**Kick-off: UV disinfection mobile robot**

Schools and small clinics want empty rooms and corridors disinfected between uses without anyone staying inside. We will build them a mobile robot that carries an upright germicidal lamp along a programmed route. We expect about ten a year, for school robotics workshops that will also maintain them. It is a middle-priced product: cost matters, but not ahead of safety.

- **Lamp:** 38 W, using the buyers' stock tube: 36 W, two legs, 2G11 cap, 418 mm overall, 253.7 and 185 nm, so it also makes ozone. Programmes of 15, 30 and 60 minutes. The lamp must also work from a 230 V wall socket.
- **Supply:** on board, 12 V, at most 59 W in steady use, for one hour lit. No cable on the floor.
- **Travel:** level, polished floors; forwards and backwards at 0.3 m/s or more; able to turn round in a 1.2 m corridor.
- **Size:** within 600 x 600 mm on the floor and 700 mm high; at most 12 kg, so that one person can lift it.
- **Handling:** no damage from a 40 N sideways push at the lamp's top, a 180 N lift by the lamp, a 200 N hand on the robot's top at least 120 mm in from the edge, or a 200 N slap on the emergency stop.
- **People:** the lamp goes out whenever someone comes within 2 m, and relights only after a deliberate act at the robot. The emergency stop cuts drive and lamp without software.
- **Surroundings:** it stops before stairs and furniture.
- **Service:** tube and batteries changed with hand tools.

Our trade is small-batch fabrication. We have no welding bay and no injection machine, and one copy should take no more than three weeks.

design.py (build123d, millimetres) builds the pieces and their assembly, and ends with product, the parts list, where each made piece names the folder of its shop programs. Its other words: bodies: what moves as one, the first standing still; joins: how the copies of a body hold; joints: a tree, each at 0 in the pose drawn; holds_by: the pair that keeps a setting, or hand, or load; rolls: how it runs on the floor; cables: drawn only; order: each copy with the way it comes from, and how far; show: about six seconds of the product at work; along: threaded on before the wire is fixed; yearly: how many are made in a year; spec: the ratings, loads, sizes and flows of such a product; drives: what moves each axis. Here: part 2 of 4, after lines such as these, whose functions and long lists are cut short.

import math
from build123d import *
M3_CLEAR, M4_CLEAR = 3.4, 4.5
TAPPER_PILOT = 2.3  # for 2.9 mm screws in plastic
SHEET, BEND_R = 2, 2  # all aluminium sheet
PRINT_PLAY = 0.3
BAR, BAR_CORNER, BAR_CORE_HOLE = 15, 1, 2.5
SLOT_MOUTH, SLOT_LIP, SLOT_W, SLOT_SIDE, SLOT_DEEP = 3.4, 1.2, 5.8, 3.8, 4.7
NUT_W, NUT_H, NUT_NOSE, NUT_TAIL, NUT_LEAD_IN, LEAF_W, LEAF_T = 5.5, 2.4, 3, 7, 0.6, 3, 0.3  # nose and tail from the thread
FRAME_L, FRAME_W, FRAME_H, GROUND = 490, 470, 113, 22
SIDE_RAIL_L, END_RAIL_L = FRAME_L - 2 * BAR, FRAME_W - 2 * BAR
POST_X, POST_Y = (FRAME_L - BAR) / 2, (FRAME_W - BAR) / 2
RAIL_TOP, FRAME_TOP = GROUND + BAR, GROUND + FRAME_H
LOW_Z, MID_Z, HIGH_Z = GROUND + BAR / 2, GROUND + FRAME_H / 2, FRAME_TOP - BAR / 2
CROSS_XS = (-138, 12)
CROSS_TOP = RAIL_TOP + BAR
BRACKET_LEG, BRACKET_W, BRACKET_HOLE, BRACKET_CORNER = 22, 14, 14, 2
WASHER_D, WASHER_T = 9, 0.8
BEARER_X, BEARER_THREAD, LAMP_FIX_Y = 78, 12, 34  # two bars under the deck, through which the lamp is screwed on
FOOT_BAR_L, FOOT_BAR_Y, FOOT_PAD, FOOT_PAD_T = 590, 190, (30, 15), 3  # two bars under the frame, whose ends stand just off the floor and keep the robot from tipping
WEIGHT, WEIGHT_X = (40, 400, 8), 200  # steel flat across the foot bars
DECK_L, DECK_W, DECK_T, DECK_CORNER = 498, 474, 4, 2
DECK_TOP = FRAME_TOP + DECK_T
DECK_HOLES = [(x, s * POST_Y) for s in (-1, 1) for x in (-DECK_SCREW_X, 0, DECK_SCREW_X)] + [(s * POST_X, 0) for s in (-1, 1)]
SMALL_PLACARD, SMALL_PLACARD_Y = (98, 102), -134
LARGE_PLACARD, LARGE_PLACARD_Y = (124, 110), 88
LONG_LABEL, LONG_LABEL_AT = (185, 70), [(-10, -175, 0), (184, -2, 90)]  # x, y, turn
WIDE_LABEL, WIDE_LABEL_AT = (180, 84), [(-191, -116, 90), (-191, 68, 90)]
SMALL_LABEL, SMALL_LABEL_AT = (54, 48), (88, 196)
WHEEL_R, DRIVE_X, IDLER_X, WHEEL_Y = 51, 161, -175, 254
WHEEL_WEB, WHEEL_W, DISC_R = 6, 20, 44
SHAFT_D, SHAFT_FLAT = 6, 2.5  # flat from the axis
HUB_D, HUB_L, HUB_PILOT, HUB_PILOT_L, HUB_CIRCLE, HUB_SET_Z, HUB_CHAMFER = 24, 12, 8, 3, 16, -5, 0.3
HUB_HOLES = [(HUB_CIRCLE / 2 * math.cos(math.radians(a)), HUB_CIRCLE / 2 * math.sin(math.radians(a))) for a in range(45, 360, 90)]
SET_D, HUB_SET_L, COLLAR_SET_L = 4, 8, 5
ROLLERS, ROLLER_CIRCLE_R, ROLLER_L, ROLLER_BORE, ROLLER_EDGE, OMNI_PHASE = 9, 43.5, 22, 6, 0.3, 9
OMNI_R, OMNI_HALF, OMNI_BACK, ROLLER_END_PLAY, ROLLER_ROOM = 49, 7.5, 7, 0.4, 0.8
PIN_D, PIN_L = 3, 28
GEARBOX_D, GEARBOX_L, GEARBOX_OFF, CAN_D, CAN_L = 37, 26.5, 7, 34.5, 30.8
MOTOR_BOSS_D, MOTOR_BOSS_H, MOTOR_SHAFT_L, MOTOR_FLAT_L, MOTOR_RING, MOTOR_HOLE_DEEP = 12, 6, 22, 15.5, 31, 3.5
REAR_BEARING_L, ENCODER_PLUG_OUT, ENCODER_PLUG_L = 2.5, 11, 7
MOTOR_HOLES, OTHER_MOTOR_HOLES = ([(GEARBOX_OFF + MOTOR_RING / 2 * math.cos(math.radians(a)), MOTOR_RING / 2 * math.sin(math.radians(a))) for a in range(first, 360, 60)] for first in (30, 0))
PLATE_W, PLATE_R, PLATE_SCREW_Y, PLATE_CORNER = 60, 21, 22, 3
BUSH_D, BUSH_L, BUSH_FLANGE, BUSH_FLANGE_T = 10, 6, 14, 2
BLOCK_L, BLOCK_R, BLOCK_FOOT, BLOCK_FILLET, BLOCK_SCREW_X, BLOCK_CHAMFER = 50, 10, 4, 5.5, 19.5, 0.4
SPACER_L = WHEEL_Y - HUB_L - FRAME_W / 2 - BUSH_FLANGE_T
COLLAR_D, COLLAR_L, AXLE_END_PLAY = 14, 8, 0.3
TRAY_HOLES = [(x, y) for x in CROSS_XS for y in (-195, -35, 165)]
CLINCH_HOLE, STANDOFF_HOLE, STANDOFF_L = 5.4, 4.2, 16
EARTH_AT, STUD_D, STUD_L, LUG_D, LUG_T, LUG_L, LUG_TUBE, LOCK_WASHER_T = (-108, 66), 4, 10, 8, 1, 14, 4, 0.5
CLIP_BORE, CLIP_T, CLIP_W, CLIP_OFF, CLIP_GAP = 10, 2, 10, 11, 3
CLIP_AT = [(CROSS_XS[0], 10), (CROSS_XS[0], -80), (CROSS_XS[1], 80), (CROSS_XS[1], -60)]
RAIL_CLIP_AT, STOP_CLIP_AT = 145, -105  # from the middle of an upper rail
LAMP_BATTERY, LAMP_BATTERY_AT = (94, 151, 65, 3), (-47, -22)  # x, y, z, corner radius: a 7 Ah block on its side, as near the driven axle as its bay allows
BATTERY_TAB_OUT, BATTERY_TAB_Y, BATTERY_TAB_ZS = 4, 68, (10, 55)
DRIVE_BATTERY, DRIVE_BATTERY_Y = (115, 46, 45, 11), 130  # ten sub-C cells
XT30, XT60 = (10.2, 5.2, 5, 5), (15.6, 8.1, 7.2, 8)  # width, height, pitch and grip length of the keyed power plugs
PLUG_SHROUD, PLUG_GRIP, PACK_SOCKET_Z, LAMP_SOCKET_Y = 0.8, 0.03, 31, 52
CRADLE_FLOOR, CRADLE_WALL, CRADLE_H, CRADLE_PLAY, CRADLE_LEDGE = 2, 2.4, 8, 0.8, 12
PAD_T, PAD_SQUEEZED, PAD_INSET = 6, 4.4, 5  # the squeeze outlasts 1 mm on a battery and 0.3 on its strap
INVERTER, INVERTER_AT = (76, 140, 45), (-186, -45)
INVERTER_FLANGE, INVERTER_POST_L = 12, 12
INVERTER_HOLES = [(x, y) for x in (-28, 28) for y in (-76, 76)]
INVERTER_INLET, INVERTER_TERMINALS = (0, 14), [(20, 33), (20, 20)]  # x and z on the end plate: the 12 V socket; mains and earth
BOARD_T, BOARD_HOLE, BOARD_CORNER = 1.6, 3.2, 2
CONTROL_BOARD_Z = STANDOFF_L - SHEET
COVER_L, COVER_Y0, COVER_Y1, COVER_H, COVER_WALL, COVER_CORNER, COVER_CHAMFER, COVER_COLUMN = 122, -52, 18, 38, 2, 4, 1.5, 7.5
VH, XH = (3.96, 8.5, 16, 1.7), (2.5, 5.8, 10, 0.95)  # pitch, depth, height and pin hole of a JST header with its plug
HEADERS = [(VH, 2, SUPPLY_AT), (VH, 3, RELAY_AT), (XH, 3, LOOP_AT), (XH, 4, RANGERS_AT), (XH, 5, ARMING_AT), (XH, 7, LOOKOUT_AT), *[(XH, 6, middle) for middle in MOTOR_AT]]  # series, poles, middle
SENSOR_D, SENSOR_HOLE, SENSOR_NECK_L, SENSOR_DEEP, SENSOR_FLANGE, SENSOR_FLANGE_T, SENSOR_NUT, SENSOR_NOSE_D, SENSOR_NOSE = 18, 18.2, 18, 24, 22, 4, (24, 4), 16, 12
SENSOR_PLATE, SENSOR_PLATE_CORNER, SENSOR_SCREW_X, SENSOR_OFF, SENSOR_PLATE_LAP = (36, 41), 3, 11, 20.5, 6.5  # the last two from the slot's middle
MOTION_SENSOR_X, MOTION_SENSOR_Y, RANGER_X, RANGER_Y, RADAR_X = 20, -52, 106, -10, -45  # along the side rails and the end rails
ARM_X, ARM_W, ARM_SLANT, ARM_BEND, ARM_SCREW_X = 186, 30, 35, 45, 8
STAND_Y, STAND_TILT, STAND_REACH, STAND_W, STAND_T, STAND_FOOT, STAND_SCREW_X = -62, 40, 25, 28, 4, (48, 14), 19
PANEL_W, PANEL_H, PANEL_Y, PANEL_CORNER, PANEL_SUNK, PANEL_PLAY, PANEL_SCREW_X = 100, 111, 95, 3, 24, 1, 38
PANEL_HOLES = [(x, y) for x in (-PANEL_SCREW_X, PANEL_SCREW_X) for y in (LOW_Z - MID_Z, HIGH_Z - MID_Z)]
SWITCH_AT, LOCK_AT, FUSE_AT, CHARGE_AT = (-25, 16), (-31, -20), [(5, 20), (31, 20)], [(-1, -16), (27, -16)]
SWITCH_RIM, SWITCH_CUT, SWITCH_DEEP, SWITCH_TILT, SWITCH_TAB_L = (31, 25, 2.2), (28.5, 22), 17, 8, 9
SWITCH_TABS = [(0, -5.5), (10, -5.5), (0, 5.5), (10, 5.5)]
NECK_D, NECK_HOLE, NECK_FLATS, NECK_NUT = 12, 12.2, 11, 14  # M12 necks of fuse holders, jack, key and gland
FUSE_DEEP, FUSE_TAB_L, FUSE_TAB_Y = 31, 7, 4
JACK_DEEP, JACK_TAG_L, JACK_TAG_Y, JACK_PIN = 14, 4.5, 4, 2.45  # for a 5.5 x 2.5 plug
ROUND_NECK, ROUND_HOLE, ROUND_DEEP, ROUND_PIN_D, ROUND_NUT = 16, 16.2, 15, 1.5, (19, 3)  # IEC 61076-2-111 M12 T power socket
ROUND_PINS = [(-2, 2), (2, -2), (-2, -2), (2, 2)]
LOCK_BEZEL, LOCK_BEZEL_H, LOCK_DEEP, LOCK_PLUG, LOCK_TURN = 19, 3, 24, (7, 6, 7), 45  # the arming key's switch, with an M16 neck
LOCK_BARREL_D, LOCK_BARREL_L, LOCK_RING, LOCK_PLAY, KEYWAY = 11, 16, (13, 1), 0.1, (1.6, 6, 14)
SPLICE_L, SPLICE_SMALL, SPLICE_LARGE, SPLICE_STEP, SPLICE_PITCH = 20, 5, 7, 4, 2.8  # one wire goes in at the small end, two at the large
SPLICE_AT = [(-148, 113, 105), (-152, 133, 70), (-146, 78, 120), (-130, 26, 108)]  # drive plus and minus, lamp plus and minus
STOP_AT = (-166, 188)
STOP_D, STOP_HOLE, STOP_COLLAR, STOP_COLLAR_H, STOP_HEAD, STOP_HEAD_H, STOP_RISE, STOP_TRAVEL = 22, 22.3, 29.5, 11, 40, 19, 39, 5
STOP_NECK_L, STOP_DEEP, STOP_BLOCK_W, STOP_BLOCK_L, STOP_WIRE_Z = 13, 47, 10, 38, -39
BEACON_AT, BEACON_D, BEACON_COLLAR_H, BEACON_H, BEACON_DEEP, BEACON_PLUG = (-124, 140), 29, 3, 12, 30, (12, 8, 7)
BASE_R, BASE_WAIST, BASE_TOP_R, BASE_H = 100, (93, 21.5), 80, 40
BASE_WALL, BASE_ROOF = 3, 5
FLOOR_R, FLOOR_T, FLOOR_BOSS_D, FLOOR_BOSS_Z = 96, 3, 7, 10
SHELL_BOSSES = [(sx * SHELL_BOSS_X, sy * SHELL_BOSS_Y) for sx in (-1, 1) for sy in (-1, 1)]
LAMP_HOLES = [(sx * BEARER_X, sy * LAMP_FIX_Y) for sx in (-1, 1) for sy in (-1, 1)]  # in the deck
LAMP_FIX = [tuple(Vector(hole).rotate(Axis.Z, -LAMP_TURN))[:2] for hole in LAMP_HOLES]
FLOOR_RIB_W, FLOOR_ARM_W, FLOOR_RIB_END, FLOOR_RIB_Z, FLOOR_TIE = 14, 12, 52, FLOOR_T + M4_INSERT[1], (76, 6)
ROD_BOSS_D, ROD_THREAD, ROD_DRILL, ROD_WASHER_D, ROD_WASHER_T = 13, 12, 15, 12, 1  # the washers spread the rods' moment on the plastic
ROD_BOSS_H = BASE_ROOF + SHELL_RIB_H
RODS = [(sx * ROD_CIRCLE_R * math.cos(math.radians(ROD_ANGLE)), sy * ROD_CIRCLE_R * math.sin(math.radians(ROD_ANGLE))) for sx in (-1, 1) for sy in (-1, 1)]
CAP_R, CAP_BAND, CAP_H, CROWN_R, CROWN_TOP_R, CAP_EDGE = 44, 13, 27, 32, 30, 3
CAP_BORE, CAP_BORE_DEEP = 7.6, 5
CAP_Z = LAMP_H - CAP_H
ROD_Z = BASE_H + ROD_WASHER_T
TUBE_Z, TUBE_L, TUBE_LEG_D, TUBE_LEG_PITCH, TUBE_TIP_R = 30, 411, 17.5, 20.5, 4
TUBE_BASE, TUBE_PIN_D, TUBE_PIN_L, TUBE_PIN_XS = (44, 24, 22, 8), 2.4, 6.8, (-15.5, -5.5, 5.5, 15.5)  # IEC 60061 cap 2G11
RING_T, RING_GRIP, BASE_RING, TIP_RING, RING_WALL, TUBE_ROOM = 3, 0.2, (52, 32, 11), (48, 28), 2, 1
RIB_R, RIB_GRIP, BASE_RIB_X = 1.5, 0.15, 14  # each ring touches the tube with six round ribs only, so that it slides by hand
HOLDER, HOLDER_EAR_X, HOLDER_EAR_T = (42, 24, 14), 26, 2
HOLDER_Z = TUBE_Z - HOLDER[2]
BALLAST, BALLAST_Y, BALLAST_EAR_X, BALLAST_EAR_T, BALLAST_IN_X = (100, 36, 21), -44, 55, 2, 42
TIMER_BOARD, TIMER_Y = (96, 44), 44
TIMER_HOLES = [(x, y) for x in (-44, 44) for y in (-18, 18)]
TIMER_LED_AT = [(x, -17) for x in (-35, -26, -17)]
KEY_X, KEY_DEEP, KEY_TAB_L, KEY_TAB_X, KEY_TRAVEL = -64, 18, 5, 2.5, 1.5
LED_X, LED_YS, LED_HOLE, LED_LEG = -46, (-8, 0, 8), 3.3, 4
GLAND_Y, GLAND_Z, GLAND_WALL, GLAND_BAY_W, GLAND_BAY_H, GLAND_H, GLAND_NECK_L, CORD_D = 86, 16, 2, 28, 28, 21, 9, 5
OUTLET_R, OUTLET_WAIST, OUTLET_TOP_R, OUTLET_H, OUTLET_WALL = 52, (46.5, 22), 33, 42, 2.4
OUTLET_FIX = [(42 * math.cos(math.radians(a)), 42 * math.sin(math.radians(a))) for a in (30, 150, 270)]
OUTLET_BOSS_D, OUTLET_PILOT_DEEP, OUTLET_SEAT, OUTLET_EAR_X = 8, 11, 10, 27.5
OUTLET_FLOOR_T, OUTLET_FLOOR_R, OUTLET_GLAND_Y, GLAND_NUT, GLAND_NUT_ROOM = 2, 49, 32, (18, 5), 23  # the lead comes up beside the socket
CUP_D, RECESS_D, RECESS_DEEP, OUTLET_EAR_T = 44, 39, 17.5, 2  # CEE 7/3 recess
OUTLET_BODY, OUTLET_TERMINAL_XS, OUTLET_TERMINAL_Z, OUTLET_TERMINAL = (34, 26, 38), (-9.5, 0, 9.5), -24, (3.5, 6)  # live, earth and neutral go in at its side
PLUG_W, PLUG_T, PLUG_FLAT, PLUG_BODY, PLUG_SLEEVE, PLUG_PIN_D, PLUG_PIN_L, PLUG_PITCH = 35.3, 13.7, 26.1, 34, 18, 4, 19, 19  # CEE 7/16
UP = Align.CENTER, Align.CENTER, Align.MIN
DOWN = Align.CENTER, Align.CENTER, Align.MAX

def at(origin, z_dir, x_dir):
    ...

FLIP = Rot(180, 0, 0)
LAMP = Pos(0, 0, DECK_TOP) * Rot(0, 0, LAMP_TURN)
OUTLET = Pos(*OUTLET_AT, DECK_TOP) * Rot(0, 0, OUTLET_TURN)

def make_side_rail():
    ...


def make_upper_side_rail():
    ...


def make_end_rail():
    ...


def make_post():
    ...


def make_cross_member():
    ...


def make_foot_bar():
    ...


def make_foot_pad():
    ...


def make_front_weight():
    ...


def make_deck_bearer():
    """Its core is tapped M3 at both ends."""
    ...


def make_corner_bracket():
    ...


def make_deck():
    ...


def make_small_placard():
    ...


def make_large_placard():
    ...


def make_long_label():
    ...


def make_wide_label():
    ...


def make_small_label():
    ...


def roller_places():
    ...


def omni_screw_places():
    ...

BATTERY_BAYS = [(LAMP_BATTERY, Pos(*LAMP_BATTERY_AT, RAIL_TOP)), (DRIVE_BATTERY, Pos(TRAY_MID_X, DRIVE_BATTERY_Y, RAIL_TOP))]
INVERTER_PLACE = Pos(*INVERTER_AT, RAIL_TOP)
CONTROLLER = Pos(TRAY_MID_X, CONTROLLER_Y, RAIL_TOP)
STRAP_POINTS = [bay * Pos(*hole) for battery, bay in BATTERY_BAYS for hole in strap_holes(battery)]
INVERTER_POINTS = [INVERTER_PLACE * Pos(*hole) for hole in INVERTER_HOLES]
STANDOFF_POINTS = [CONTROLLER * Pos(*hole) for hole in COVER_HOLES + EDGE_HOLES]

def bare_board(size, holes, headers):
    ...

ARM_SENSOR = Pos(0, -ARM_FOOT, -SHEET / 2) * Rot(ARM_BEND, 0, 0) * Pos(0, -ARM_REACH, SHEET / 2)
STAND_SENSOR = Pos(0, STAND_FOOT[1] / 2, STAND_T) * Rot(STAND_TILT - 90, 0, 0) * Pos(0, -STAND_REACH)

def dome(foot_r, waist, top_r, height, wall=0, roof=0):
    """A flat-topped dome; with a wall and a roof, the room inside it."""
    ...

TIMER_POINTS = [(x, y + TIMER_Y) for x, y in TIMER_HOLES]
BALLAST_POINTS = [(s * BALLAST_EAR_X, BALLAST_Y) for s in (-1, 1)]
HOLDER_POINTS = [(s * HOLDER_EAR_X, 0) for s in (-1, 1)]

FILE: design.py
def make_lamp_cap():
    roof = TIP_RING[1] / 2 - 1
    with BuildPart() as cap:
        with BuildSketch(Plane.XZ) as section:
            Polygon((0, 0), (CAP_R, 0), (CAP_R, CAP_BAND), (CROWN_R, CAP_BAND), (CROWN_TOP_R, CAP_H), (0, CAP_H), align=None)
            fillet([section.vertices().group_by(Axis.Y)[k].sort_by(Axis.X)[-1] for k in (1, 2)], CAP_EDGE)
        revolve(axis=Axis.Z)
        chamfer(cap.edges().filter_by(GeomType.CIRCLE).sort_by(Axis.Z)[0], 0.5)
        with BuildSketch():  # seat of the tip ring
            SlotOverall(*TIP_RING)
        extrude(amount=RING_T, mode=Mode.SUBTRACT)
        for z, less in ((RING_T, 0), (RING_T + roof, 2 * roof)):  # pitched room for the tube's tip
            with BuildSketch(Plane.XY.offset(z)):
                SlotOverall(TIP_RING[0] - less, TIP_RING[1] - less)
        loft(mode=Mode.SUBTRACT)
        with Locations(*[(x, y, CAP_BAND) for x, y in RODS]):
            CounterBoreHole(M4_CLEAR / 2, CAP_BORE / 2, CAP_BORE_DEEP, CAP_BAND)
    return cap.part


def make_base_ring():
    x, y, _, r = TUBE_BASE
    grip, room, off = 2 * RING_GRIP, 2 * TUBE_ROOM, RIB_R - RIB_GRIP
    with BuildPart() as ring:
        with BuildSketch():
            RectangleRounded(BASE_RING[0] + grip, BASE_RING[1] + grip, BASE_RING[2] + RING_GRIP)
            RectangleRounded(x + room, y + room, r + TUBE_ROOM, mode=Mode.SUBTRACT)
            with GridLocations(2 * BASE_RIB_X, y + 2 * off, 2, 2):
                Circle(RIB_R)
            with GridLocations(x + 2 * off, 0, 2, 1):
                Circle(RIB_R)
        extrude(amount=RING_T)
    return ring.part


def make_tip_ring():
    grip, reach = 2 * RING_GRIP, TUBE_LEG_D + 2 * (RIB_R - RIB_GRIP)
    with BuildPart() as ring:
        with BuildSketch():
            SlotOverall(TIP_RING[0] + grip, TIP_RING[1] + grip)
            SlotCenterToCenter(TUBE_LEG_PITCH, TUBE_LEG_D + 2 * TUBE_ROOM, mode=Mode.SUBTRACT)
            with GridLocations(TUBE_LEG_PITCH, reach, 2, 2):
                Circle(RIB_R)
            with GridLocations(TUBE_LEG_PITCH + reach, 0, 2, 1):
                Circle(RIB_R)
        extrude(amount=RING_T)
    return ring.part


def make_timer_board():
    return bare_board(TIMER_BOARD, TIMER_HOLES, [(XH, 2, middle) for middle in TIMER_LED_AT])


def make_outlet_housing():
    seat = OUTLET_H - OUTLET_SEAT
    with BuildPart() as housing:
        add(dome(OUTLET_R, OUTLET_WAIST, OUTLET_TOP_R, OUTLET_H))
        add(dome(OUTLET_R, OUTLET_WAIST, OUTLET_TOP_R, OUTLET_H, OUTLET_WALL, OUTLET_WALL), mode=Mode.SUBTRACT)
        with Locations(*[(x, y, OUTLET_FLOOR_T) for x, y in OUTLET_FIX]):
            Cylinder(OUTLET_BOSS_D / 2, OUTLET_H, align=UP)
            Cylinder(TAPPER_PILOT / 2, OUTLET_PILOT_DEEP, align=UP, mode=Mode.SUBTRACT)
        with Locations(*[(s * OUTLET_EAR_X, 0, seat) for s in (-1, 1)]):
            Cylinder(OUTLET_BOSS_D / 2, OUTLET_SEAT, align=UP)
            Cylinder(TAPPER_PILOT / 2, OUTLET_SEAT - 1.5, align=UP, mode=Mode.SUBTRACT)
        add(dome(OUTLET_R, OUTLET_WAIST, OUTLET_TOP_R, OUTLET_H), mode=Mode.INTERSECT)
        Cylinder(CUP_D / 2 + PRINT_PLAY, OUTLET_H, align=UP, mode=Mode.SUBTRACT)
    return housing.part


def make_outlet_floor():
    """It shuts the terminals off from the acrylic deck; the gland's nut fills its large hole."""
    with BuildPart() as floor:
        with BuildSketch():
            Circle(OUTLET_FLOOR_R)
            with Locations((0, OUTLET_GLAND_Y)):
                Circle(GLAND_NUT_ROOM / 2, mode=Mode.SUBTRACT)
            with Locations(*OUTLET_FIX):
                Circle(M3_CLEAR / 2, mode=Mode.SUBTRACT)
        extrude(amount=OUTLET_FLOOR_T)
    return floor.part


# ---------------------------------------------------------------- bought units, to their catalogue sizes
def make_gear_motor():
    """About its shaft; the gearbox's middle lies toward +x."""
    end = -GEARBOX_L - CAN_L
    with BuildPart() as motor:
        with Locations((GEARBOX_OFF, 0, 0)):
            Cylinder(GEARBOX_D / 2, 3, align=DOWN)  # front plate
            Cylinder(GEARBOX_D / 2 - 0.3, GEARBOX_L, align=DOWN)
            Cylinder(CAN_D / 2, -end, align=DOWN)
        fillet(motor.edges().filter_by(GeomType.CIRCLE).group_by(Axis.Z)[0], 2)
        with Locations((GEARBOX_OFF, 0, end)):
            Cylinder(5, REAR_BEARING_L, align=DOWN)
        with Locations(*MOTOR_HOLES):
            Cylinder(3 / 2, MOTOR_HOLE_DEEP, align=DOWN, mode=Mode.SUBTRACT)
        Cylinder(MOTOR_BOSS_D / 2, MOTOR_BOSS_H, align=UP)
        Cylinder(SHAFT_D / 2 + 0.03, 2 * MOTOR_BOSS_H, mode=Mode.SUBTRACT)
    return motor.part


def make_motor_encoder():
    with BuildPart() as encoder:
        with Locations((GEARBOX_OFF, 0, -GEARBOX_L - CAN_L - REAR_BEARING_L)):
            Cylinder(CAN_D / 2 - 1, BOARD_T, align=DOWN)  # board with the Hall sensors
            Cylinder(7, 10, align=DOWN)  # magnet on the rear shaft
            with Locations((ENCODER_PLUG_OUT, 0, 0)):
                Box(6, 15, ENCODER_PLUG_L, align=DOWN)  # keyed plug for six wires
    return encoder.part


def make_motor_shaft():
    with BuildPart() as shaft:
        with Locations((0, 0, MOTOR_SHAFT_L)):
            Cylinder(SHAFT_D / 2, MOTOR_SHAFT_L + MOTOR_BOSS_H - 0.1, align=DOWN)
        chamfer(shaft.edges().group_by(Axis.Z)[-1], 0.5)
        with Locations((SHAFT_FLAT, 0, MOTOR_SHAFT_L)):
            Box(SHAFT_D, SHAFT_D, MOTOR_FLAT_L, align=(Align.MIN, Align.CENTER, Align.MAX), mode=Mode.SUBTRACT)
    return shaft.part


def make_flanged_bush():
    with BuildPart() as bush:
        Cylinder(BUSH_D / 2, BUSH_L - BUSH_FLANGE_T, align=DOWN)
        Cylinder(BUSH_FLANGE / 2, BUSH_FLANGE_T, align=UP)
        Cylinder(SHAFT_D / 2, 3 * BUSH_L, mode=Mode.SUBTRACT)
        rims = bush.edges().filter_by(GeomType.CIRCLE).group_by(Axis.Z)
        chamfer(rims[0] + rims[-1], 0.3)
    return bush.part


def make_shaft_collar():
    with BuildPart() as collar:
        Cylinder(COLLAR_D / 2, COLLAR_L)
        Cylinder(SHAFT_D / 2, COLLAR_L, mode=Mode.SUBTRACT)
        chamfer(collar.edges().filter_by(GeomType.CIRCLE), 0.3)
        Cylinder(SET_D / 2, COLLAR_D, rotation=(0, 90, 0), align=UP, mode=Mode.SUBTRACT)
    return collar.part


def keyed_outline(size, less=0):
    """Two cut corners on the minus side let an XT plug in one way round only."""
    with BuildSketch() as outline:
        Rectangle(size[0] - 2 * less, size[1] - 2 * less)
        chamfer(outline.vertices().group_by(Axis.X)[0], size[1] / 4 - less / 2)
    return outline.sketch


def power_socket(size):
    """z = 0 is its back, and the plug comes from +z."""
    with BuildPart() as socket:
        extrude(keyed_outline(size), 2 * size[3])
        with BuildSketch(Plane.XY.offset(2 * size[3])):
            add(keyed_outline(size, PLUG_SHROUD))
        extrude(amount=-size[3], mode=Mode.SUBTRACT)
    return socket.part


def power_plug(size):
    """About its socket's back."""
    with BuildPart() as plug:
        for z, less in ((size[3], PLUG_SHROUD - PLUG_GRIP), (2 * size[3], 0)):
            with BuildSketch(Plane.XY.offset(z)):
                add(keyed_outline(size, less))
            extrude(amount=size[3])
    return plug.part


PACK_SOCKET = at((-DRIVE_BATTERY[0] / 2, 0, PACK_SOCKET_Z), (-1, 0, 0), (0, -1, 0))
INVERTER_SOCKET = at((INVERTER_INLET[0], INVERTER[1] / 2, INVERTER_INLET[1]), (0, 1, 0), (1, 0, 0))


def make_lamp_battery():
    x, y, z, r = LAMP_BATTERY
    with BuildPart() as battery:
        with BuildSketch():
            RectangleRounded(x, y, r)
        extrude(amount=z)
        with Locations(*[(-x / 2, BATTERY_TAB_Y, height) for height in BATTERY_TAB_ZS]):  # 4.8 mm push-on tabs
            with Locations((0, -10, 0)):
                Box(2 * BATTERY_TAB_OUT, 2, 4.8)
            with Locations((-BATTERY_TAB_OUT, 0, 0)):
                Box(0.8, 11, 4.8, align=(Align.CENTER, Align.MAX, Align.CENTER))
    return battery.part


def make_drive_battery():
    x, y, z, r = DRIVE_BATTERY
    with BuildPart() as battery:
        with BuildSketch():
            RectangleRounded(x, y, r)
        extrude(amount=z)
        fillet(battery.edges().group_by(Axis.Z)[-1], 2)
        add(PACK_SOCKET * power_socket(XT30))
    return battery.part


def make_inverter():
    x, y, z = INVERTER
    with BuildPart() as inverter:
        with BuildSketch(Plane.XZ) as case:
            Rectangle(x, z, align=(Align.CENTER, Align.MIN))
            fillet(case.vertices().group_by(Axis.Y)[-1], 5)
            with Locations((0, z)), GridLocations(7, 0, 9, 1):  # cooling ribs
                Rectangle(4, 6, mode=Mode.SUBTRACT)
        extrude(amount=y / 2, both=True)
        Box(x - 6, y + 2 * INVERTER_FLANGE, SHEET, align=UP)
        with Locations(*INVERTER_HOLES):
            Cylinder(M4_CLEAR / 2, SHEET, align=UP, mode=Mode.SUBTRACT)
        with Locations(*[Location((px, y / 2, pz), (-90, 0, 0)) for px, pz in INVERTER_TERMINALS]):
            Cylinder(4, INVERTER_POST_L, align=UP)
        add(INVERTER_SOCKET * power_socket(XT60))
    return inverter.part


def connector(series, poles):
    """A JST header with its plug in it; the latch on one side keys it."""
    pitch, deep, high, hole = series
    with BuildPart() as piece:
        Box(pitch * poles + (2.4 if series == XH else 0), deep, 0.6 * high, align=UP)
        Box(pitch * poles, deep - 1.6, high, align=UP)
        with Locations((0, deep / 2, 0.3 * high)):
            Box(pitch, 2, 0.6 * high, align=UP)
        with GridLocations(pitch, 0, poles, 1):
            Box(0.65 * hole, 0.65 * hole, 2 * BOARD_T, align=DOWN)
    return piece.part


def make_earth_lug():
    with BuildPart() as lug:
        with BuildSketch():
            Circle(LUG_D / 2)
            Rectangle(LUG_L, LUG_TUBE, align=(Align.MIN, Align.CENTER))
            Circle(STUD_D / 2 + 0.15, mode=Mode.SUBTRACT)
        extrude(amount=LUG_T)
        with Locations((LUG_L, 0, LUG_TUBE / 2 + 0.2)):  # crimped barrel
            Cylinder(LUG_TUBE / 2, LUG_L / 2, rotation=(0, 90, 0), align=DOWN)
    return lug.part


def panel_nut(d, across, high, panel=SHEET):
    with BuildPart() as nut:
        with BuildSketch(Plane.XY.offset(-panel)):
            RegularPolygon(across / 2, 6, major_radius=False)
            Circle(d / 2, mode=Mode.SUBTRACT)
        extrude(amount=-high)
    return nut.part


def make_stop_button_body():
    with BuildPart() as body:
        Cylinder(STOP_COLLAR / 2, STOP_COLLAR_H, align=UP)
        fillet(body.edges().group_by(Axis.Z)[-1], 1.2)
        Cylinder(STOP_D / 2, STOP_NECK_L, align=DOWN)
        with Locations((0, 0, STOP_COLLAR_H)):
            Cylinder(9.15, 2 * STOP_TRAVEL + 2, mode=Mode.SUBTRACT)  # the head's stem slides here
    return body.part


def make_stop_button_head():
    with BuildPart() as head:
        with Locations((0, 0, STOP_RISE)):
            Cylinder(STOP_HEAD / 2, STOP_HEAD_H, align=DOWN)
        fillet(head.edges().group_by(Axis.Z)[-1], STOP_HEAD_H / 2)
        fillet(head.edges().group_by(Axis.Z)[0], 1.5)
        with Locations((0, 0, STOP_COLLAR_H - 0.8)):
            Cylinder(9, STOP_HEAD_H, align=UP)
    return head.part


def make_stop_button_nut():
    with BuildPart() as nut:
        with BuildSketch(Plane.XY.offset(-SHEET)):
            Circle(14.5)
            with PolarLocations(14.5, 12):
                Circle(1.5, mode=Mode.SUBTRACT)
            Circle(STOP_D / 2, mode=Mode.SUBTRACT)
        extrude(amount=-6)
    return nut.part


def make_stop_button_contacts():
    with BuildPart() as contacts:
        with BuildSketch(Plane.XY.offset(-STOP_NECK_L)):  # coupling on the body's end
            RectangleRounded(STOP_COLLAR, STOP_COLLAR, 2)
        extrude(amount=-6)
        with Locations((0, 0, -STOP_DEEP)), GridLocations(STOP_BLOCK_W, 0, 2, 1):
            Box(STOP_BLOCK_W - 0.3, STOP_BLOCK_L, STOP_DEEP - STOP_NECK_L - 6, align=UP)
        with Locations((0, 0, STOP_WIRE_Z)), GridLocations(STOP_BLOCK_W, STOP_BLOCK_L, 2, 2):
            Box(4.5, 12, 4.5, mode=Mode.SUBTRACT)  # the wires go in at the blocks' ends
        with Locations((0, 0, -STOP_DEEP)), GridLocations(STOP_BLOCK_W, STOP_BLOCK_L - 10, 2, 2):
            Cylinder(3.2, 2, mode=Mode.SUBTRACT)  # sunk terminal screws
    return contacts.part


def make_main_switch_housing():
    length, width = SWITCH_CUT
    with BuildPart() as housing:
        with BuildSketch():
            RectangleRounded(*SWITCH_RIM[:2], 1)
        extrude(amount=SWITCH_RIM[2])
        Box(length - 0.3, width - 0.3, SWITCH_DEEP, align=DOWN)
        with BuildSketch(Plane.XZ):  # snap wedges at both ends
            Polygon((length / 2 - 0.2, -0.8), (length / 2 + 0.55, -3.4), (length / 2 - 0.2, -11), align=None)
            mirror(about=Plane.YZ)
        extrude(amount=5, both=True)
        with Locations((0, 0, -5.6)):  # well for the rocker
            Box(length - 2.3, width - 1.7, SWITCH_DEEP, align=UP, mode=Mode.SUBTRACT)
        with Locations((0, 0, SWITCH_RIM[2] / 2)):
            Cylinder(0.65, width - 0.8, rotation=(90, 0, 0), mode=Mode.SUBTRACT)
        with Locations(*[(x, y, -SWITCH_DEEP) for x, y in SWITCH_TABS]):
            Box(0.8, 6.3, SWITCH_TAB_L, align=DOWN)
    return housing.part


def make_main_switch_rocker():
    r, top = SWITCH_CUT[0] / 2 - 1.3, SWITCH_RIM[2] / 2 + 0.3
    tip = top + r * math.tan(math.radians(SWITCH_TILT))
    with BuildPart() as rocker:
        with BuildSketch(Plane.XZ):
            Circle(r)
            Polygon((0, top), (-r, tip), (-r, -2), (r, -2), (r, tip), align=None, mode=Mode.INTERSECT)
        extrude(amount=SWITCH_CUT[1] / 2 - 1, both=True)
        Cylinder(0.6, SWITCH_CUT[1] - 0.9, rotation=(90, 0, 0))
    return rocker.part


def make_fuse_holder():
    with BuildPart() as holder:
        Cylinder(7.5, 3, align=UP)
        Cylinder(6, 11, align=UP)  # screw cap, which carries the fuse
        chamfer(holder.edges().group_by(Axis.Z)[-1], 0.8)
        Cylinder(NECK_D / 2, 11, align=DOWN)
        Cylinder(5, FUSE_DEEP, align=DOWN)
        with Locations(*[(0, s * FUSE_TAB_Y, -FUSE_DEEP) for s in (-1, 1)]):
            Box(4.8, 0.5, FUSE_TAB_L, align=DOWN)
    return holder.part


def make_drive_charging_socket():
    with BuildPart() as socket:
        Cylinder(NECK_D / 2, JACK_DEEP, align=DOWN)
        Box(NECK_D, NECK_FLATS, 2 * JACK_DEEP, mode=Mode.INTERSECT)
        Cylinder(6.9, 2, align=UP)
        chamfer(socket.edges().group_by(Axis.Z)[-1], 0.5)
        with Locations((0, 0, -8)):
            Cylinder(3.15, 10, align=UP, mode=Mode.SUBTRACT)
            Cylinder(JACK_PIN / 2, 9, align=UP)  # centre pin
        with Locations((0, 0, -JACK_DEEP)), GridLocations(0, JACK_TAG_Y, 1, 3):
            Box(2.2, 0.4, JACK_TAG_L, align=DOWN)
    return socket.part


def make_lamp_charging_socket():
    """Its live contacts lie sunk in a solid insert, and its leads come potted into its back; the two spare ones are cut and sealed."""
    with BuildPart() as socket:
        Cylinder(ROUND_NECK / 2, ROUND_DEEP, align=DOWN)
        Cylinder(10, 4, align=UP)
        chamfer(socket.edges().group_by(Axis.Z)[-1], 0.4)
        with Locations((0, 0, -5)):
            Cylinder(6, 9, align=UP, mode=Mode.SUBTRACT)  # room for the plug's screw
            Cylinder(4.2, 8.5, align=UP)
            with Locations((0, 4.2, 0)):
                Box(0.9, 1.4, 9, align=UP, mode=Mode.SUBTRACT)  # keyway
            with Locations(*ROUND_PINS):
                Cylinder(ROUND_PIN_D / 2, 9, align=UP, mode=Mode.SUBTRACT)
    return socket.part


def make_splice():
    """A step-down butt splice, crimped and shrunk; z = 0 is its small end."""
    small, large = SPLICE_SMALL / 2, SPLICE_LARGE / 2
    with BuildPart() as splice:
        with BuildSketch(Plane.XZ):
            Polygon((0, 0), (small, 0), (small, (SPLICE_L - SPLICE_STEP) / 2), (large, (SPLICE_L + SPLICE_STEP) / 2), (large, SPLICE_L), (0, SPLICE_L), align=None)
        revolve(axis=Axis.Z)
    return splice.part


def make_arming_switch_body():
    with BuildPart() as body:
        Cylinder(LOCK_BEZEL / 2, LOCK_BEZEL_H, align=UP)
        chamfer(body.edges().sort_by(Axis.Z)[-1], 1)
        Cylinder(ROUND_NECK / 2, ROUND_DEEP, align=DOWN)
        Cylinder(ROUND_NECK / 2 - 1, LOCK_DEEP, align=DOWN)
        with Locations((0, 0, -LOCK_DEEP)):
            Box(*LOCK_PLUG, align=DOWN)  # keyed plug
        with Locations((0, 0, LOCK_BEZEL_H)):
            Cylinder(LOCK_BARREL_D / 2 + LOCK_PLAY, LOCK_BARREL_L, align=DOWN, mode=Mode.SUBTRACT)
        with Locations((0, 0, LOCK_BEZEL_H - LOCK_BARREL_L - LOCK_PLAY)):
            Cylinder(LOCK_RING[0] / 2 + LOCK_PLAY, LOCK_RING[1] + 2 * LOCK_PLAY, align=UP, mode=Mode.SUBTRACT)
    return body.part


def make_arming_switch_barrel():
    with BuildPart() as barrel:
        with Locations((0, 0, LOCK_BEZEL_H)):
            Cylinder(LOCK_BARREL_D / 2, LOCK_BARREL_L, align=DOWN)
            Box(*KEYWAY, align=DOWN, mode=Mode.SUBTRACT)
        with Locations((0, 0, LOCK_BEZEL_H - LOCK_BARREL_L)):
            Cylinder(LOCK_RING[0] / 2, LOCK_RING[1], align=UP)  # retaining ring
    return barrel.part


def make_beacon_body():
    with BuildPart() as body:
        Cylinder(BEACON_D / 2, BEACON_COLLAR_H, align=UP)
        Cylinder(STOP_D / 2, BEACON_DEEP, align=DOWN)
        with Locations((0, 0, -BEACON_DEEP)):
            Box(*BEACON_PLUG, align=DOWN)  # keyed plug, whose leads leave sideways
    return body.part


def make_beacon_lens():
    with BuildPart() as lens:
        with Locations((0, 0, BEACON_H)):
            Cylinder(BEACON_D / 2 - 1, BEACON_H - BEACON_COLLAR_H, align=DOWN)
            fillet(lens.edges().sort_by(Axis.Z)[-1], 3)
            Cylinder(1.5, 2, align=DOWN, mode=Mode.SUBTRACT)  # the sound's way out
    return lens.part


def barrel_sensor(nose_edge):
    with BuildPart() as sensor:
        Cylinder(SENSOR_NOSE_D / 2, SENSOR_NOSE, align=UP)
        fillet(sensor.edges().sort_by(Axis.Z)[-1], nose_edge)
        Cylinder(SENSOR_FLANGE / 2, SENSOR_FLANGE_T, align=UP)
        Cylinder(SENSOR_D / 2, SENSOR_NECK_L, align=DOWN)
        Box(12, 6, SENSOR_DEEP, align=DOWN)  # keyed plug
    return sensor.part


def make_motion_sensor():
    return barrel_sensor(SENSOR_NOSE_D / 2 - 0.5)


def make_radar_sensor():
    return barrel_sensor(1)


def make_range_sensor():
    return barrel_sensor(2)


def make_floor_sensor():
    return barrel_sensor(0.5)


def make_uv_tube():
    """Two quartz legs with a bridge near their tips; z = 0 is the face of its cap."""
    with BuildPart() as tube:
        with Locations((0, 0, TUBE_BASE[2])), GridLocations(TUBE_LEG_PITCH, 0, 2, 1):
            Cylinder(TUBE_LEG_D / 2, TUBE_L - TUBE_BASE[2], align=UP)
        fillet(tube.edges().group_by(Axis.Z)[-1], TUBE_TIP_R)
        with Locations((0, 0, TUBE_L - 18)):
            Cylinder(4, TUBE_LEG_PITCH, rotation=(0, 90, 0))
    return tube.part


def make_uv_tube_cap():
    x, y, z, r = TUBE_BASE
    with BuildPart() as cap:
        with BuildSketch():
            RectangleRounded(x, y, r)
        extrude(amount=z)
        chamfer(cap.edges().group_by(Axis.Z)[0], 1)
        with Locations(*[(pin, 0) for pin in TUBE_PIN_XS]):
            Cylinder(TUBE_PIN_D / 2, TUBE_PIN_L, align=DOWN)
    return cap.part


def make_lampholder():
    with BuildPart() as holder:
        Box(*HOLDER, align=UP)
        with BuildSketch():
            SlotCenterToCenter(2 * HOLDER_EAR_X, 9)
            with Locations(*HOLDER_POINTS):
                Circle(M3_CLEAR / 2, mode=Mode.SUBTRACT)
        extrude(amount=HOLDER_EAR_T)
        with Locations(*[(pin, 0, HOLDER[2]) for pin in TUBE_PIN_XS]):
            Cylinder(TUBE_PIN_D / 2, TUBE_PIN_L + 1, align=DOWN, mode=Mode.SUBTRACT)
    return holder.part


def make_ballast():
    with BuildPart() as ballast:
        Box(*BALLAST, align=UP)
        chamfer(ballast.edges().group_by(Axis.Z)[-1], 2)
        with BuildSketch():
            SlotCenterToCenter(2 * BALLAST_EAR_X, 10)
            with GridLocations(2 * BALLAST_EAR_X, 0, 2, 1):
                Circle(M3_CLEAR / 2, mode=Mode.SUBTRACT)
        extrude(amount=BALLAST_EAR_T)
    return ballast.part


def make_timer_key_body():
    with BuildPart() as body:
        Cylinder(7, 1.5, align=UP)
        chamfer(body.edges().sort_by(Axis.Z)[-1], 0.8)
        Cylinder(NECK_D / 2, 12, align=DOWN)
        Cylinder(5, KEY_DEEP, align=DOWN)
        with Locations((0, 0, -KEY_DEEP)), GridLocations(2 * KEY_TAB_X, 0, 2, 1):
            Box(0.5, 2.2, KEY_TAB_L, align=DOWN)
        with Locations((0, 0, -1.1 - KEY_TRAVEL)):
            Cylinder(4.6, 9, align=UP, mode=Mode.SUBTRACT)
    return body.part


def make_timer_key_button():
    with BuildPart() as button:
        with Locations((0, 0, -1)):
            Cylinder(4.5, 2.8, align=UP)
        fillet(button.edges().sort_by(Axis.Z)[-1], 0.25)
    return button.part


def make_led():
    with BuildPart() as led:
        Cylinder(1.5, 5.16, align=UP)
        fillet(led.edges().sort_by(Axis.Z)[-1], 1.4)
        Cylinder(1.9, 1, align=UP)
        with GridLocations(2.5, 0, 2, 1):
            Box(0.5, 0.5, LED_LEG, align=DOWN)
    return led.part


def make_cord_gland():
    with BuildPart() as gland:
        Cylinder(7.2, GLAND_H, align=UP)
        fillet(gland.edges().sort_by(Axis.Z)[-1], 2.5)
        for z, high in ((0, 5), (6, 7.5)):  # hexagons of body and dome nut
            with BuildSketch(Plane.XY.offset(z)):
                RegularPolygon(7.5, 6, major_radius=False)
            extrude(amount=high)
        Cylinder(NECK_D / 2, GLAND_NECK_L, align=DOWN)
        Cylinder(3.5, 2 * GLAND_H, mode=Mode.SUBTRACT)
    return gland.part

def make_socket_insert():
    """z = 0 is the rim of its recess."""
    with BuildPart() as socket:
        Cylinder(CUP_D / 2, RECESS_DEEP + 2, align=DOWN)
        Box(*OUTLET_BODY, align=DOWN)
        with Locations(*[Location((x, OUTLET_BODY[1] / 2, OUTLET_TERMINAL_Z), (90, 0, 0)) for x in OUTLET_TERMINAL_XS]):
            Cylinder(OUTLET_TERMINAL[0] / 2, OUTLET_TERMINAL[1], align=UP, mode=Mode.SUBTRACT)
        with BuildSketch(Plane.XY.offset(-OUTLET_SEAT)):
            SlotCenterToCenter(2 * OUTLET_EAR_X, 9)
            with GridLocations(2 * OUTLET_EAR_X, 0, 2, 1):
                Circle(M3_CLEAR / 2, mode=Mode.SUBTRACT)
        extrude(amount=-OUTLET_EAR_T)
        Cylinder(RECESS_D / 2, RECESS_DEEP, align=DOWN, mode=Mode.SUBTRACT)
        with Locations((0, 0, -RECESS_DEEP)), GridLocations(PLUG_PITCH, 0, 2, 1):
            Cylinder(PLUG_PIN_D / 2, PLUG_PIN_L, align=DOWN, mode=Mode.SUBTRACT)
        with Locations((0, 0, -RECESS_DEEP)), GridLocations(0, RECESS_D - 2, 1, 2):  # earth contacts
            Box(4, 3, RECESS_DEEP - 2, align=UP)
    return socket.part


def plug_section(z, width, flat, thick):
    with BuildSketch(Plane.XY.offset(z)) as outline:
        w, f, t = width / 2 + 0.4, flat / 2, thick / 2
        Polygon((-w, 0), (-f, -t), (f, -t), (w, 0), (f, t), (-f, t), align=None)
        fillet(outline.vertices(), 2)
    return outline.sketch


def make_mains_plug():
    with BuildPart() as plug:
        extrude(plug_section(0, PLUG_W, PLUG_FLAT, PLUG_T), 0.55 * PLUG_BODY)
        loft([plug_section(0.55 * PLUG_BODY, PLUG_W, PLUG_FLAT, PLUG_T), plug_section(PLUG_BODY, 17, 11, 10)])
        with GridLocations(PLUG_PITCH, 0, 2, 1):
            Cylinder(PLUG_PIN_D / 2, PLUG_PIN_L, align=DOWN)
        fillet(plug.edges().group_by(Axis.Z)[0], 1.4)
        with Locations((0, 0, PLUG_BODY)):  # ribbed bend relief
            Cylinder(CORD_D / 2 + 1, PLUG_SLEEVE, align=UP)
            for k in range(4):
                with Locations((0, 0, (k + 0.3) * PLUG_SLEEVE / 4)):
                    Cylinder(CORD_D / 2 + 2 - 0.15 * k, PLUG_SLEEVE / 8, align=UP)
    return plug.part


# ---------------------------------------------------------------- standard parts
def screw(kind, d, length):
    """The origin is the middle of the face that bears; a countersunk or set screw's is the middle of its top."""
    head_d, head_h, key = {("cap", 3): (5.5, 3, 2.5), ("cap", 4): (7, 4, 3), ("button", 3): (5.7, 1.65, 2), ("button", 4): (7.6, 2.2, 2.5),
                           ("countersunk", 3): (6.72, 1.86, 2), ("set", 4): (4, 0, 2), ("tapping", 2.9): (5.5, 2.4, 0)}[kind, d]
    r, tip = d / 2, 0.12 * d
    head = {"cap": [(r, 0), (head_d / 2, 0), (head_d / 2, 0.9 * head_h), (0.45 * head_d, head_h), (0, head_h)],
            "button": [(r, 0), (head_d / 2, 0), (head_d / 2, 0.25 * head_h), (0.38 * head_d, 0.7 * head_h), (0.22 * head_d, head_h), (0, head_h)],
            "tapping": [(r, 0), (head_d / 2, 0), (head_d / 2, 0.58 * head_h), (0.33 * head_d, head_h), (0, head_h)],
            "countersunk": [(r, -head_h), (head_d / 2, 0), (0, 0)], "set": [(r, 0), (0, 0)]}[kind]
    point = [(0.3, -length), (r, 0.8 * d - length)] if kind == "tapping" else [(r - tip, -length), (r, tip - length)]
    with BuildPart() as piece:
        with BuildSketch(Plane.XZ):
            Polygon((0, -length), *point, *head, align=None)
        revolve(axis=Axis.Z)
        with BuildSketch(Plane.XY.offset(head[-1][1])):
            if key:
                RegularPolygon(key / 2, 6, major_radius=False)
            else:
                Rectangle(3, 0.7)
                Rectangle(0.7, 3)
        extrude(amount=-(0.55 * head_h or 2), mode=Mode.SUBTRACT)
    return piece.part


def hex_nut(d, across, high):
    with BuildPart() as nut:
        with BuildSketch():
            RegularPolygon(across / 2, 6, major_radius=False)
            Circle(d / 2, mode=Mode.SUBTRACT)
        extrude(amount=high)
    return nut.part


def make_slot_nut():
    """A leaf under its tail presses it against the slot's lips, so that it stays where it is pushed."""
    floor = SLOT_LIP + NUT_H - SLOT_DEEP
    with BuildPart() as nut:
        with BuildSketch() as outline:
            with Locations((-NUT_NOSE, 0)):
                Rectangle(NUT_NOSE + NUT_TAIL, NUT_W, align=(Align.MIN, Align.CENTER))
            chamfer(outline.vertices(), NUT_LEAD_IN)
            Circle(3 / 2, mode=Mode.SUBTRACT)
        extrude(amount=NUT_H)
        with BuildSketch(Plane.XZ):  # drawn as it sits, pressed in by the slot's floor
            bow = [(NUT_NOSE - 1, 0), (NUT_TAIL - 2, floor), (NUT_TAIL - 1, floor), (NUT_TAIL, floor + LEAF_T)]
            Polygon(*bow, *[(x, z + LEAF_T) for x, z in reversed(bow)], align=None)
        extrude(amount=LEAF_W / 2, both=True)
    return nut.part


def make_earth_stud():
    with BuildPart() as stud:
        Cylinder(STUD_D / 2, STUD_L, align=UP)
        chamfer(stud.edges().sort_by(Axis.Z)[-1], 0.45)
    return stud.part


def sleeve(outside, bore, z0, z1):
    with BuildPart() as piece:
        with BuildSketch(Plane.XY.offset(z0)):
            Circle(outside / 2)
            Circle(bore / 2, mode=Mode.SUBTRACT)
        extrude(amount=z1 - z0)
    return piece.part


def make_clinch_nut():
    with BuildPart() as nut:
        Cylinder(7.9 / 2, 2, align=UP)
        Cylinder(CLINCH_HOLE / 2, 0.9, align=DOWN)
        Cylinder(4 / 2, 6, mode=Mode.SUBTRACT)
    return nut.part


def make_roller_pin():
    with BuildPart() as pin:
        Cylinder(PIN_D / 2, PIN_L, align=UP)
        chamfer(pin.edges().filter_by(GeomType.CIRCLE), 0.3)
    return pin.part


# ---------------------------------------------------------------- places
X, Y, Z = Vector(1, 0, 0), Vector(0, 1, 0), Vector(0, 0, 1)
SIDES = (-1, 1)
SIDE_RAILS = [at((0, s * POST_Y, LOW_Z), X, Z) for s in SIDES]
UPPER_SIDE_RAILS = [at((0, s * POST_Y, HIGH_Z), X, Y) for s in SIDES]
BEARERS = [at((s * BEARER_X, 0, HIGH_Z), Y, Z) for s in SIDES]
END_RAILS = [at((s * POST_X, 0, z), Y, Z) for z in (LOW_Z, HIGH_Z) for s in SIDES]
POSTS = [Pos(sx * POST_X, sy * POST_Y, MID_Z) for sx in SIDES for sy in SIDES]
CROSS_MEMBERS = [at((x, 0, RAIL_TOP + BAR / 2), Y, Z) for x in CROSS_XS]
FOOT_BARS = [at((0, s * FOOT_BAR_Y, GROUND - BAR / 2), X, Z) for s in SIDES]
FOOT_PADS = [Pos(k * (FOOT_BAR_L - FOOT_PAD[0]) / 2, s * FOOT_BAR_Y, GROUND - BAR - FOOT_PAD_T) for s in SIDES for k in SIDES]
BRACKETS = [at(Vector(sx * POST_X, sy * POST_Y, z) + inward * BAR / 2, up, inward)
            for z, up in ((RAIL_TOP, Z), (FRAME_TOP - BAR, -Z)) for sx in SIDES for sy in SIDES for inward in (-sx * X, -sy * Y)]

MOTORS = [at((DRIVE_X, s * FRAME_W / 2, WHEEL_R), s * Y, Z) for s in SIDES]
DRIVE_WHEELS = [at((DRIVE_X, s * WHEEL_Y, WHEEL_R), s * Y, Z) for s in SIDES]
IDLERS = [at((IDLER_X, s * WHEEL_Y, WHEEL_R), s * Y, Z) * Rot(0, 0, OMNI_PHASE) for s in SIDES]
WHEELS = DRIVE_WHEELS + IDLERS
BLOCKS = [at((IDLER_X, s * POST_Y, WHEEL_R), -Y, X) for s in SIDES]
BUSHES = [block * turn * Pos(0, 0, BAR / 2) for block in BLOCKS for turn in (Pos(), FLIP)]
COLLARS = [idler * Pos(0, 0, -HUB_L - SPACER_L - BAR - 2 * BUSH_FLANGE_T - AXLE_END_PLAY - COLLAR_L / 2) for idler in IDLERS]
ROLLER_PLACES = [idler * place for idler in IDLERS for place in roller_places()]
HUB_SCREWS = [wheel * Pos(x, y, WHEEL_WEB + SHEET) for wheel in WHEELS for x, y in HUB_HOLES]
HUB_SET_SCREWS = [wheel * Pos(SHAFT_FLAT + HUB_SET_L, 0, HUB_SET_Z) * Rot(0, 90, 0) for wheel in WHEELS]
COLLAR_SCREWS = [collar * Pos(SHAFT_FLAT + COLLAR_SET_L, 0, 0) * Rot(0, 90, 0) for collar in COLLARS]
OMNI_SCREW_PLACES = [idler * place * Pos(0, 0, -OMNI_BACK) * FLIP for idler in IDLERS for place in omni_screw_places()]
MOTOR_SCREWS = [motor * Pos(x, y, SHEET) for motor in MOTORS for x, y in MOTOR_HOLES[::2]]

PANEL = at((PANEL_SUNK - FRAME_L / 2 - SHEET, PANEL_Y, MID_Z), -X, -Y)
STOP, SWITCH = Pos(*STOP_AT, DECK_TOP), PANEL * Pos(*SWITCH_AT) * Rot(0, 0, 90)
ROCKER = SWITCH * Pos(0, 0, SWITCH_RIM[2] / 2) * Rot(0, SWITCH_TILT, 0)
FUSES, CHARGERS = [PANEL * Pos(*p) for p in FUSE_AT], [PANEL * Pos(*p) for p in CHARGE_AT]
LOCK, BEACON = PANEL * Pos(*LOCK_AT), Pos(*BEACON_AT, DECK_TOP)
SPLICES = [at(point, -X, Y) for point in SPLICE_AT]


def upper_rail(out, along):
    """A place in the inner slot of the upper rail on the side toward out; z points out and y up."""
    inside = (SIDE_RAIL_L if out.X else END_RAIL_L) / 2
    return at(out * inside + (Y if out.X else X) * along + Z * HIGH_Z, out, Z.cross(out))


# A motion sensor and a ranger look out of each side under the deck's edge. The radar looks up through the deck, at the corners that lie between the motion sensors' cones
MOTION_SENSORS = [upper_rail(out, MOTION_SENSOR_Y if out.X else MOTION_SENSOR_X) * Pos(0, -SENSOR_OFF) for out in (-X, -Y, X, Y)]
RANGERS = [upper_rail(out, RANGER_Y if out.X else RANGER_X) * Pos(0, -SENSOR_OFF) for out in (-X, -Y, X, Y)]
RADAR = Pos(RADAR_X, POST_Y - SENSOR_OFF, FRAME_TOP - BAR)
SENSORS = [*MOTION_SENSORS, *RANGERS, RADAR]  # those on flat plates
STAND = at((POST_X, STAND_Y, RAIL_TOP), Z, -Y)
HIGH_RANGER = STAND * STAND_SENSOR
# The four floor sensors' spots are the corners of a rectangle that holds all four wheels: rear right, front left, front right, rear left
ARM_SEATS = [upper_rail(side * Y, hand * side * ARM_X) for hand in (1, -1) for side in SIDES]
ARMS = [seat * Rot(0, 0, hand * ARM_SLANT) for seat, hand in zip(ARM_SEATS, (-1, -1, 1, 1))]
FLOOR_SENSORS = [arm * ARM_SENSOR for arm in ARMS]
SENSOR_NUTS = [*SENSORS, *FLOOR_SENSORS, HIGH_RANGER * Pos(0, 0, SHEET - STAND_T)]
RAIL_CLIP_SEATS = [upper_rail(out, along) * Rot(0, 180, 0) for out, along in ((-X, -RAIL_CLIP_AT), (-Y, -RAIL_CLIP_AT), (-Y, RAIL_CLIP_AT), (X, -RAIL_CLIP_AT), (X, RAIL_CLIP_AT), (Y, RAIL_CLIP_AT), (Y, STOP_CLIP_AT))]

# Where a screw meets a bar's face: z points out of the face and x along the slot
BRACKET_SEATS = [bracket * seat for bracket in BRACKETS for seat in (Pos(BRACKET_HOLE, 0, 0), at((0, 0, BRACKET_HOLE), X, Z))]
CROSS_SEATS = [Pos(x, s * POST_Y, RAIL_TOP) for x in CROSS_XS for s in SIDES]
FOOT_SEATS = [at((k * POST_X, s * FOOT_BAR_Y, GROUND), -Z, Y) for s in SIDES for k in SIDES]
WEIGHT_SEATS = [Pos(WEIGHT_X, s * FOOT_BAR_Y, GROUND) for s in SIDES]
TRAY_SEATS = [at((x, y, RAIL_TOP), -Z, Y) for x, y in TRAY_HOLES]
PLATE_SEATS = [at((DRIVE_X + k * PLATE_SCREW_Y, s * FRAME_W / 2, LOW_Z), s * Y, X) for s in SIDES for k in SIDES]
BLOCK_SEATS = [Pos(IDLER_X + k * BLOCK_SCREW_X, s * POST_Y, RAIL_TOP) for s in SIDES for k in SIDES]
CLIP_SEATS = [at((x, y, CROSS_TOP), Z, Y) for x, y in CLIP_AT] + RAIL_CLIP_SEATS
SENSOR_SEATS = [sensor * Pos(s * SENSOR_SCREW_X, SENSOR_OFF) * FLIP for sensor in SENSORS for s in SIDES] + [seat * Pos(s * ARM_SCREW_X, 0) * FLIP for seat in ARM_SEATS for s in SIDES]
STAND_SEATS = [STAND * Pos(s * STAND_SCREW_X, 0) for s in SIDES]
PANEL_SEATS = [PANEL * Pos(x, y, PANEL_SUNK - SHEET) for x, y in PANEL_HOLES]
DECK_SEATS = [at((x, y, FRAME_TOP), Z, X if y else Y) for x, y in DECK_HOLES]
SLOT_NUTS = [seat * Pos(0, 0, -SLOT_LIP - NUT_H) for seat in BRACKET_SEATS + CROSS_SEATS + TRAY_SEATS + PLATE_SEATS + BLOCK_SEATS + CLIP_SEATS + SENSOR_SEATS + STAND_SEATS + PANEL_SEATS + DECK_SEATS + FOOT_SEATS + WEIGHT_SEATS]


def lifted(places, z):
    return [place * Pos(0, 0, z) for place in places]


BRACKET_SCREWS, TRAY_SCREWS, PLATE_SCREWS, PANEL_SCREWS, SENSOR_SCREWS = (lifted(seats, SHEET) for seats in (BRACKET_SEATS, TRAY_SEATS, PLATE_SEATS, PANEL_SEATS, SENSOR_SEATS))
BEARER_WASHERS = [at((k * BEARER_X, s * FRAME_W / 2, HIGH_Z), s * Y, X) for s in SIDES for k in SIDES]
BEARER_SCREWS = lifted(BEARER_WASHERS, WASHER_T)
CROSS_WASHERS, CROSS_SCREWS = lifted(CROSS_SEATS, BAR), lifted(CROSS_SEATS, BAR + WASHER_T)
FOOT_WASHERS, FOOT_SCREWS = lifted(FOOT_SEATS, BAR), lifted(FOOT_SEATS, BAR + WASHER_T)
WEIGHT_SCREWS = lifted(WEIGHT_SEATS, WEIGHT[2])
BLOCK_SCREWS, CLIP_SCREWS, DECK_SCREWS = lifted(BLOCK_SEATS, BLOCK_FOOT), lifted(CLIP_SEATS, CLIP_T), lifted(DECK_SEATS, DECK_T)
STAND_SCREWS = lifted(STAND_SEATS, STAND_T)
CLIPS = [Pos(x, y, CROSS_TOP) for x, y in CLIP_AT] + [seat * Rot(0, 0, -90) for seat in RAIL_CLIP_SEATS]
CLINCH_NUTS = [place * FLIP for place in lifted(STRAP_POINTS + INVERTER_POINTS, -SHEET)]
STANDOFFS = lifted(STANDOFF_POINTS, -SHEET)
STRAP_SCREWS, INVERTER_SCREWS = lifted(STRAP_POINTS, CRADLE_FLOOR + SHEET), lifted(INVERTER_POINTS, SHEET)
COVER_SCREWS, BOARD_SCREWS = lifted(STANDOFF_POINTS[:4], COVER_H), lifted(STANDOFF_POINTS[4:], CONTROL_BOARD_Z + BOARD_T)
LAMP_BATTERY_PLACE, DRIVE_BATTERY_PLACE = lifted([bay for _, bay in BATTERY_BAYS], CRADLE_FLOOR)
PADS = [place * Pos(0, y, battery[2] + PAD_SQUEEZED - PAD_T) for battery, place, ys in ((LAMP_BATTERY, LAMP_BATTERY_PLACE, (-45, 45)), (DRIVE_BATTERY, DRIVE_BATTERY_PLACE, (0,))) for y in ys]
SUPPLY_PLUG, RELAY_PLUG, LOOP_PLUG, RANGERS_PLUG, ARMING_PLUG, LOOKOUT_PLUG, *MOTOR_PLUGS = (CONTROLLER * Pos(*middle, CONTROL_BOARD_Z + BOARD_T) for _, _, middle in HEADERS)
PACK_PLUG, INVERTER_PLUG = DRIVE_BATTERY_PLACE * PACK_SOCKET, INVERTER_PLACE * INVERTER_SOCKET
BLOCK_PLUG = LAMP_BATTERY_PLACE * at((2 * XT60[3] - LAMP_BATTERY[0] / 2, LAMP_SOCKET_Y, LAMP_BATTERY[2] + XT60[1] / 2), -X, Y)

ROD_PLACES = [LAMP * Pos(x, y, ROD_Z) for x, y in RODS]
ROD_WASHERS = [LAMP * Pos(x, y, z) for z in (BASE_H, BASE_H - ROD_BOSS_H - ROD_WASHER_T, CAP_Z - ROD_WASHER_T) for x, y in RODS]
ROD_SCREWS = [washer * FLIP for washer in ROD_WASHERS[4:8]]
CAP_SCREWS = [LAMP * Pos(x, y, CAP_Z + CAP_BAND - CAP_BORE_DEEP) for x, y in RODS]
SHELL_INSERTS = [LAMP * Pos(x, y, FLOOR_RIB_Z) * FLIP for x, y in SHELL_BOSSES]
FLOOR_SCREWS = [LAMP * Pos(x, y) * FLIP for x, y in SHELL_BOSSES]
FLOOR_INSERTS = [LAMP * Pos(x, y, FLOOR_RIB_Z) for x, y in LAMP_FIX]
LAMP_WASHERS = [Pos(x, y, FRAME_TOP - BAR) * FLIP for x, y in LAMP_HOLES]
LAMP_SCREWS = lifted(LAMP_WASHERS, ROD_WASHER_T)
FITTING_SCREWS = [LAMP * Pos(x, y, z) for points, z in ((TIMER_POINTS, FLOOR_BOSS_Z + BOARD_T), (BALLAST_POINTS, FLOOR_BOSS_Z + BALLAST_EAR_T), (HOLDER_POINTS, HOLDER_Z + HOLDER_EAR_T)) for x, y in points]
TIMER, BALLAST_PLACE = LAMP * Pos(0, TIMER_Y, FLOOR_BOSS_Z), LAMP * Pos(0, BALLAST_Y, FLOOR_BOSS_Z)
LED_PLUGS = [TIMER * Pos(x, y, BOARD_T) for x, y in TIMER_LED_AT]
TUBE, KEY = LAMP * Pos(0, 0, TUBE_Z), LAMP * Pos(KEY_X, 0, BASE_H)
LEDS = [LAMP * Pos(LED_X, y, BASE_H - BASE_ROOF - 1) for y in LED_YS]
GLAND = LAMP * at((0, GLAND_Y, GLAND_Z), Y, X)
DECK_GLAND = OUTLET * Pos(0, OUTLET_GLAND_Y, -DECK_T) * FLIP
SOCKET = OUTLET * Pos(0, 0, OUTLET_H)
PLUG = SOCKET * Pos(0, 0, -RECESS_DEEP)
SOCKET_SCREWS = [SOCKET * Pos(s * OUTLET_EAR_X, 0, -OUTLET_SEAT - OUTLET_EAR_T) * FLIP for s in SIDES]
OUTLET_SCREWS = [OUTLET * Pos(x, y, -DECK_T) * FLIP for x, y in OUTLET_FIX]
LONG_LABELS, WIDE_LABELS = ([Pos(x, y, DECK_TOP) * Rot(0, 0, turn) for x, y, turn in rows] for rows in (LONG_LABEL_AT, WIDE_LABEL_AT))


def each(places, piece):
    return [place * piece for place in places]


if __name__ == "__main__":
    assembly = Compound(children=[
        *each(SIDE_RAILS, make_side_rail()),  # Side rail
        *each(UPPER_SIDE_RAILS, make_upper_side_rail()),  # Upper side rail
        *each(END_RAILS, make_end_rail()),  # End rail
        *each(POSTS, make_post()),  # Post
        *each(CROSS_MEMBERS, make_cross_member()),  # Cross member
        *each(BRACKETS, make_corner_bracket()),  # Corner bracket
        *each(SLOT_NUTS, make_slot_nut()),  # Slot nut
        *each(BRACKET_SCREWS, screw("cap", 3, 6)),  # Bracket screw
        *each(CROSS_WASHERS, sleeve(WASHER_D, 3.2, 0, WASHER_T)),  # Cross member washer
        *each(CROSS_SCREWS, screw("cap", 3, 20)),  # Cross member screw
        *each(FOOT_BARS, make_foot_bar()),  # Foot bar
        *each(FOOT_WASHERS, sleeve(WASHER_D, 3.2, 0, WASHER_T)),  # Foot washer
        *each(FOOT_SCREWS, screw("button", 3, 20)),  # Foot screw
        *each(FOOT_PADS, make_foot_pad()),  # Foot pad
        Pos(WEIGHT_X, 0, GROUND) * make_front_weight(),  # Front weight-1
        *each(WEIGHT_SCREWS, screw("button", 3, 12)),  # Weight screw
        *each(BEARERS, make_deck_bearer()),  # Deck bearer
        *each(BEARER_WASHERS, sleeve(WASHER_D, 3.2, 0, WASHER_T)),  # Bearer washer
        *each(BEARER_SCREWS, screw("button", 3, 25)),  # Bearer screw
        Pos(0, 0, FRAME_TOP) * make_deck(),  # Deck-1
        *each(DECK_SCREWS, screw("button", 3, 8)),  # Deck screw
        at((FRAME_L / 2, SMALL_PLACARD_Y, MID_Z), X, Y) * make_small_placard(),  # Small placard-1
        at((FRAME_L / 2, LARGE_PLACARD_Y, MID_Z), X, Y) * make_large_placard(),  # Large placard-1
        *each(LONG_LABELS, make_long_label()),  # Long label
        *each(WIDE_LABELS, make_wide_label()),  # Wide label
        Pos(*SMALL_LABEL_AT, DECK_TOP) * make_small_label(),  # Small label-1
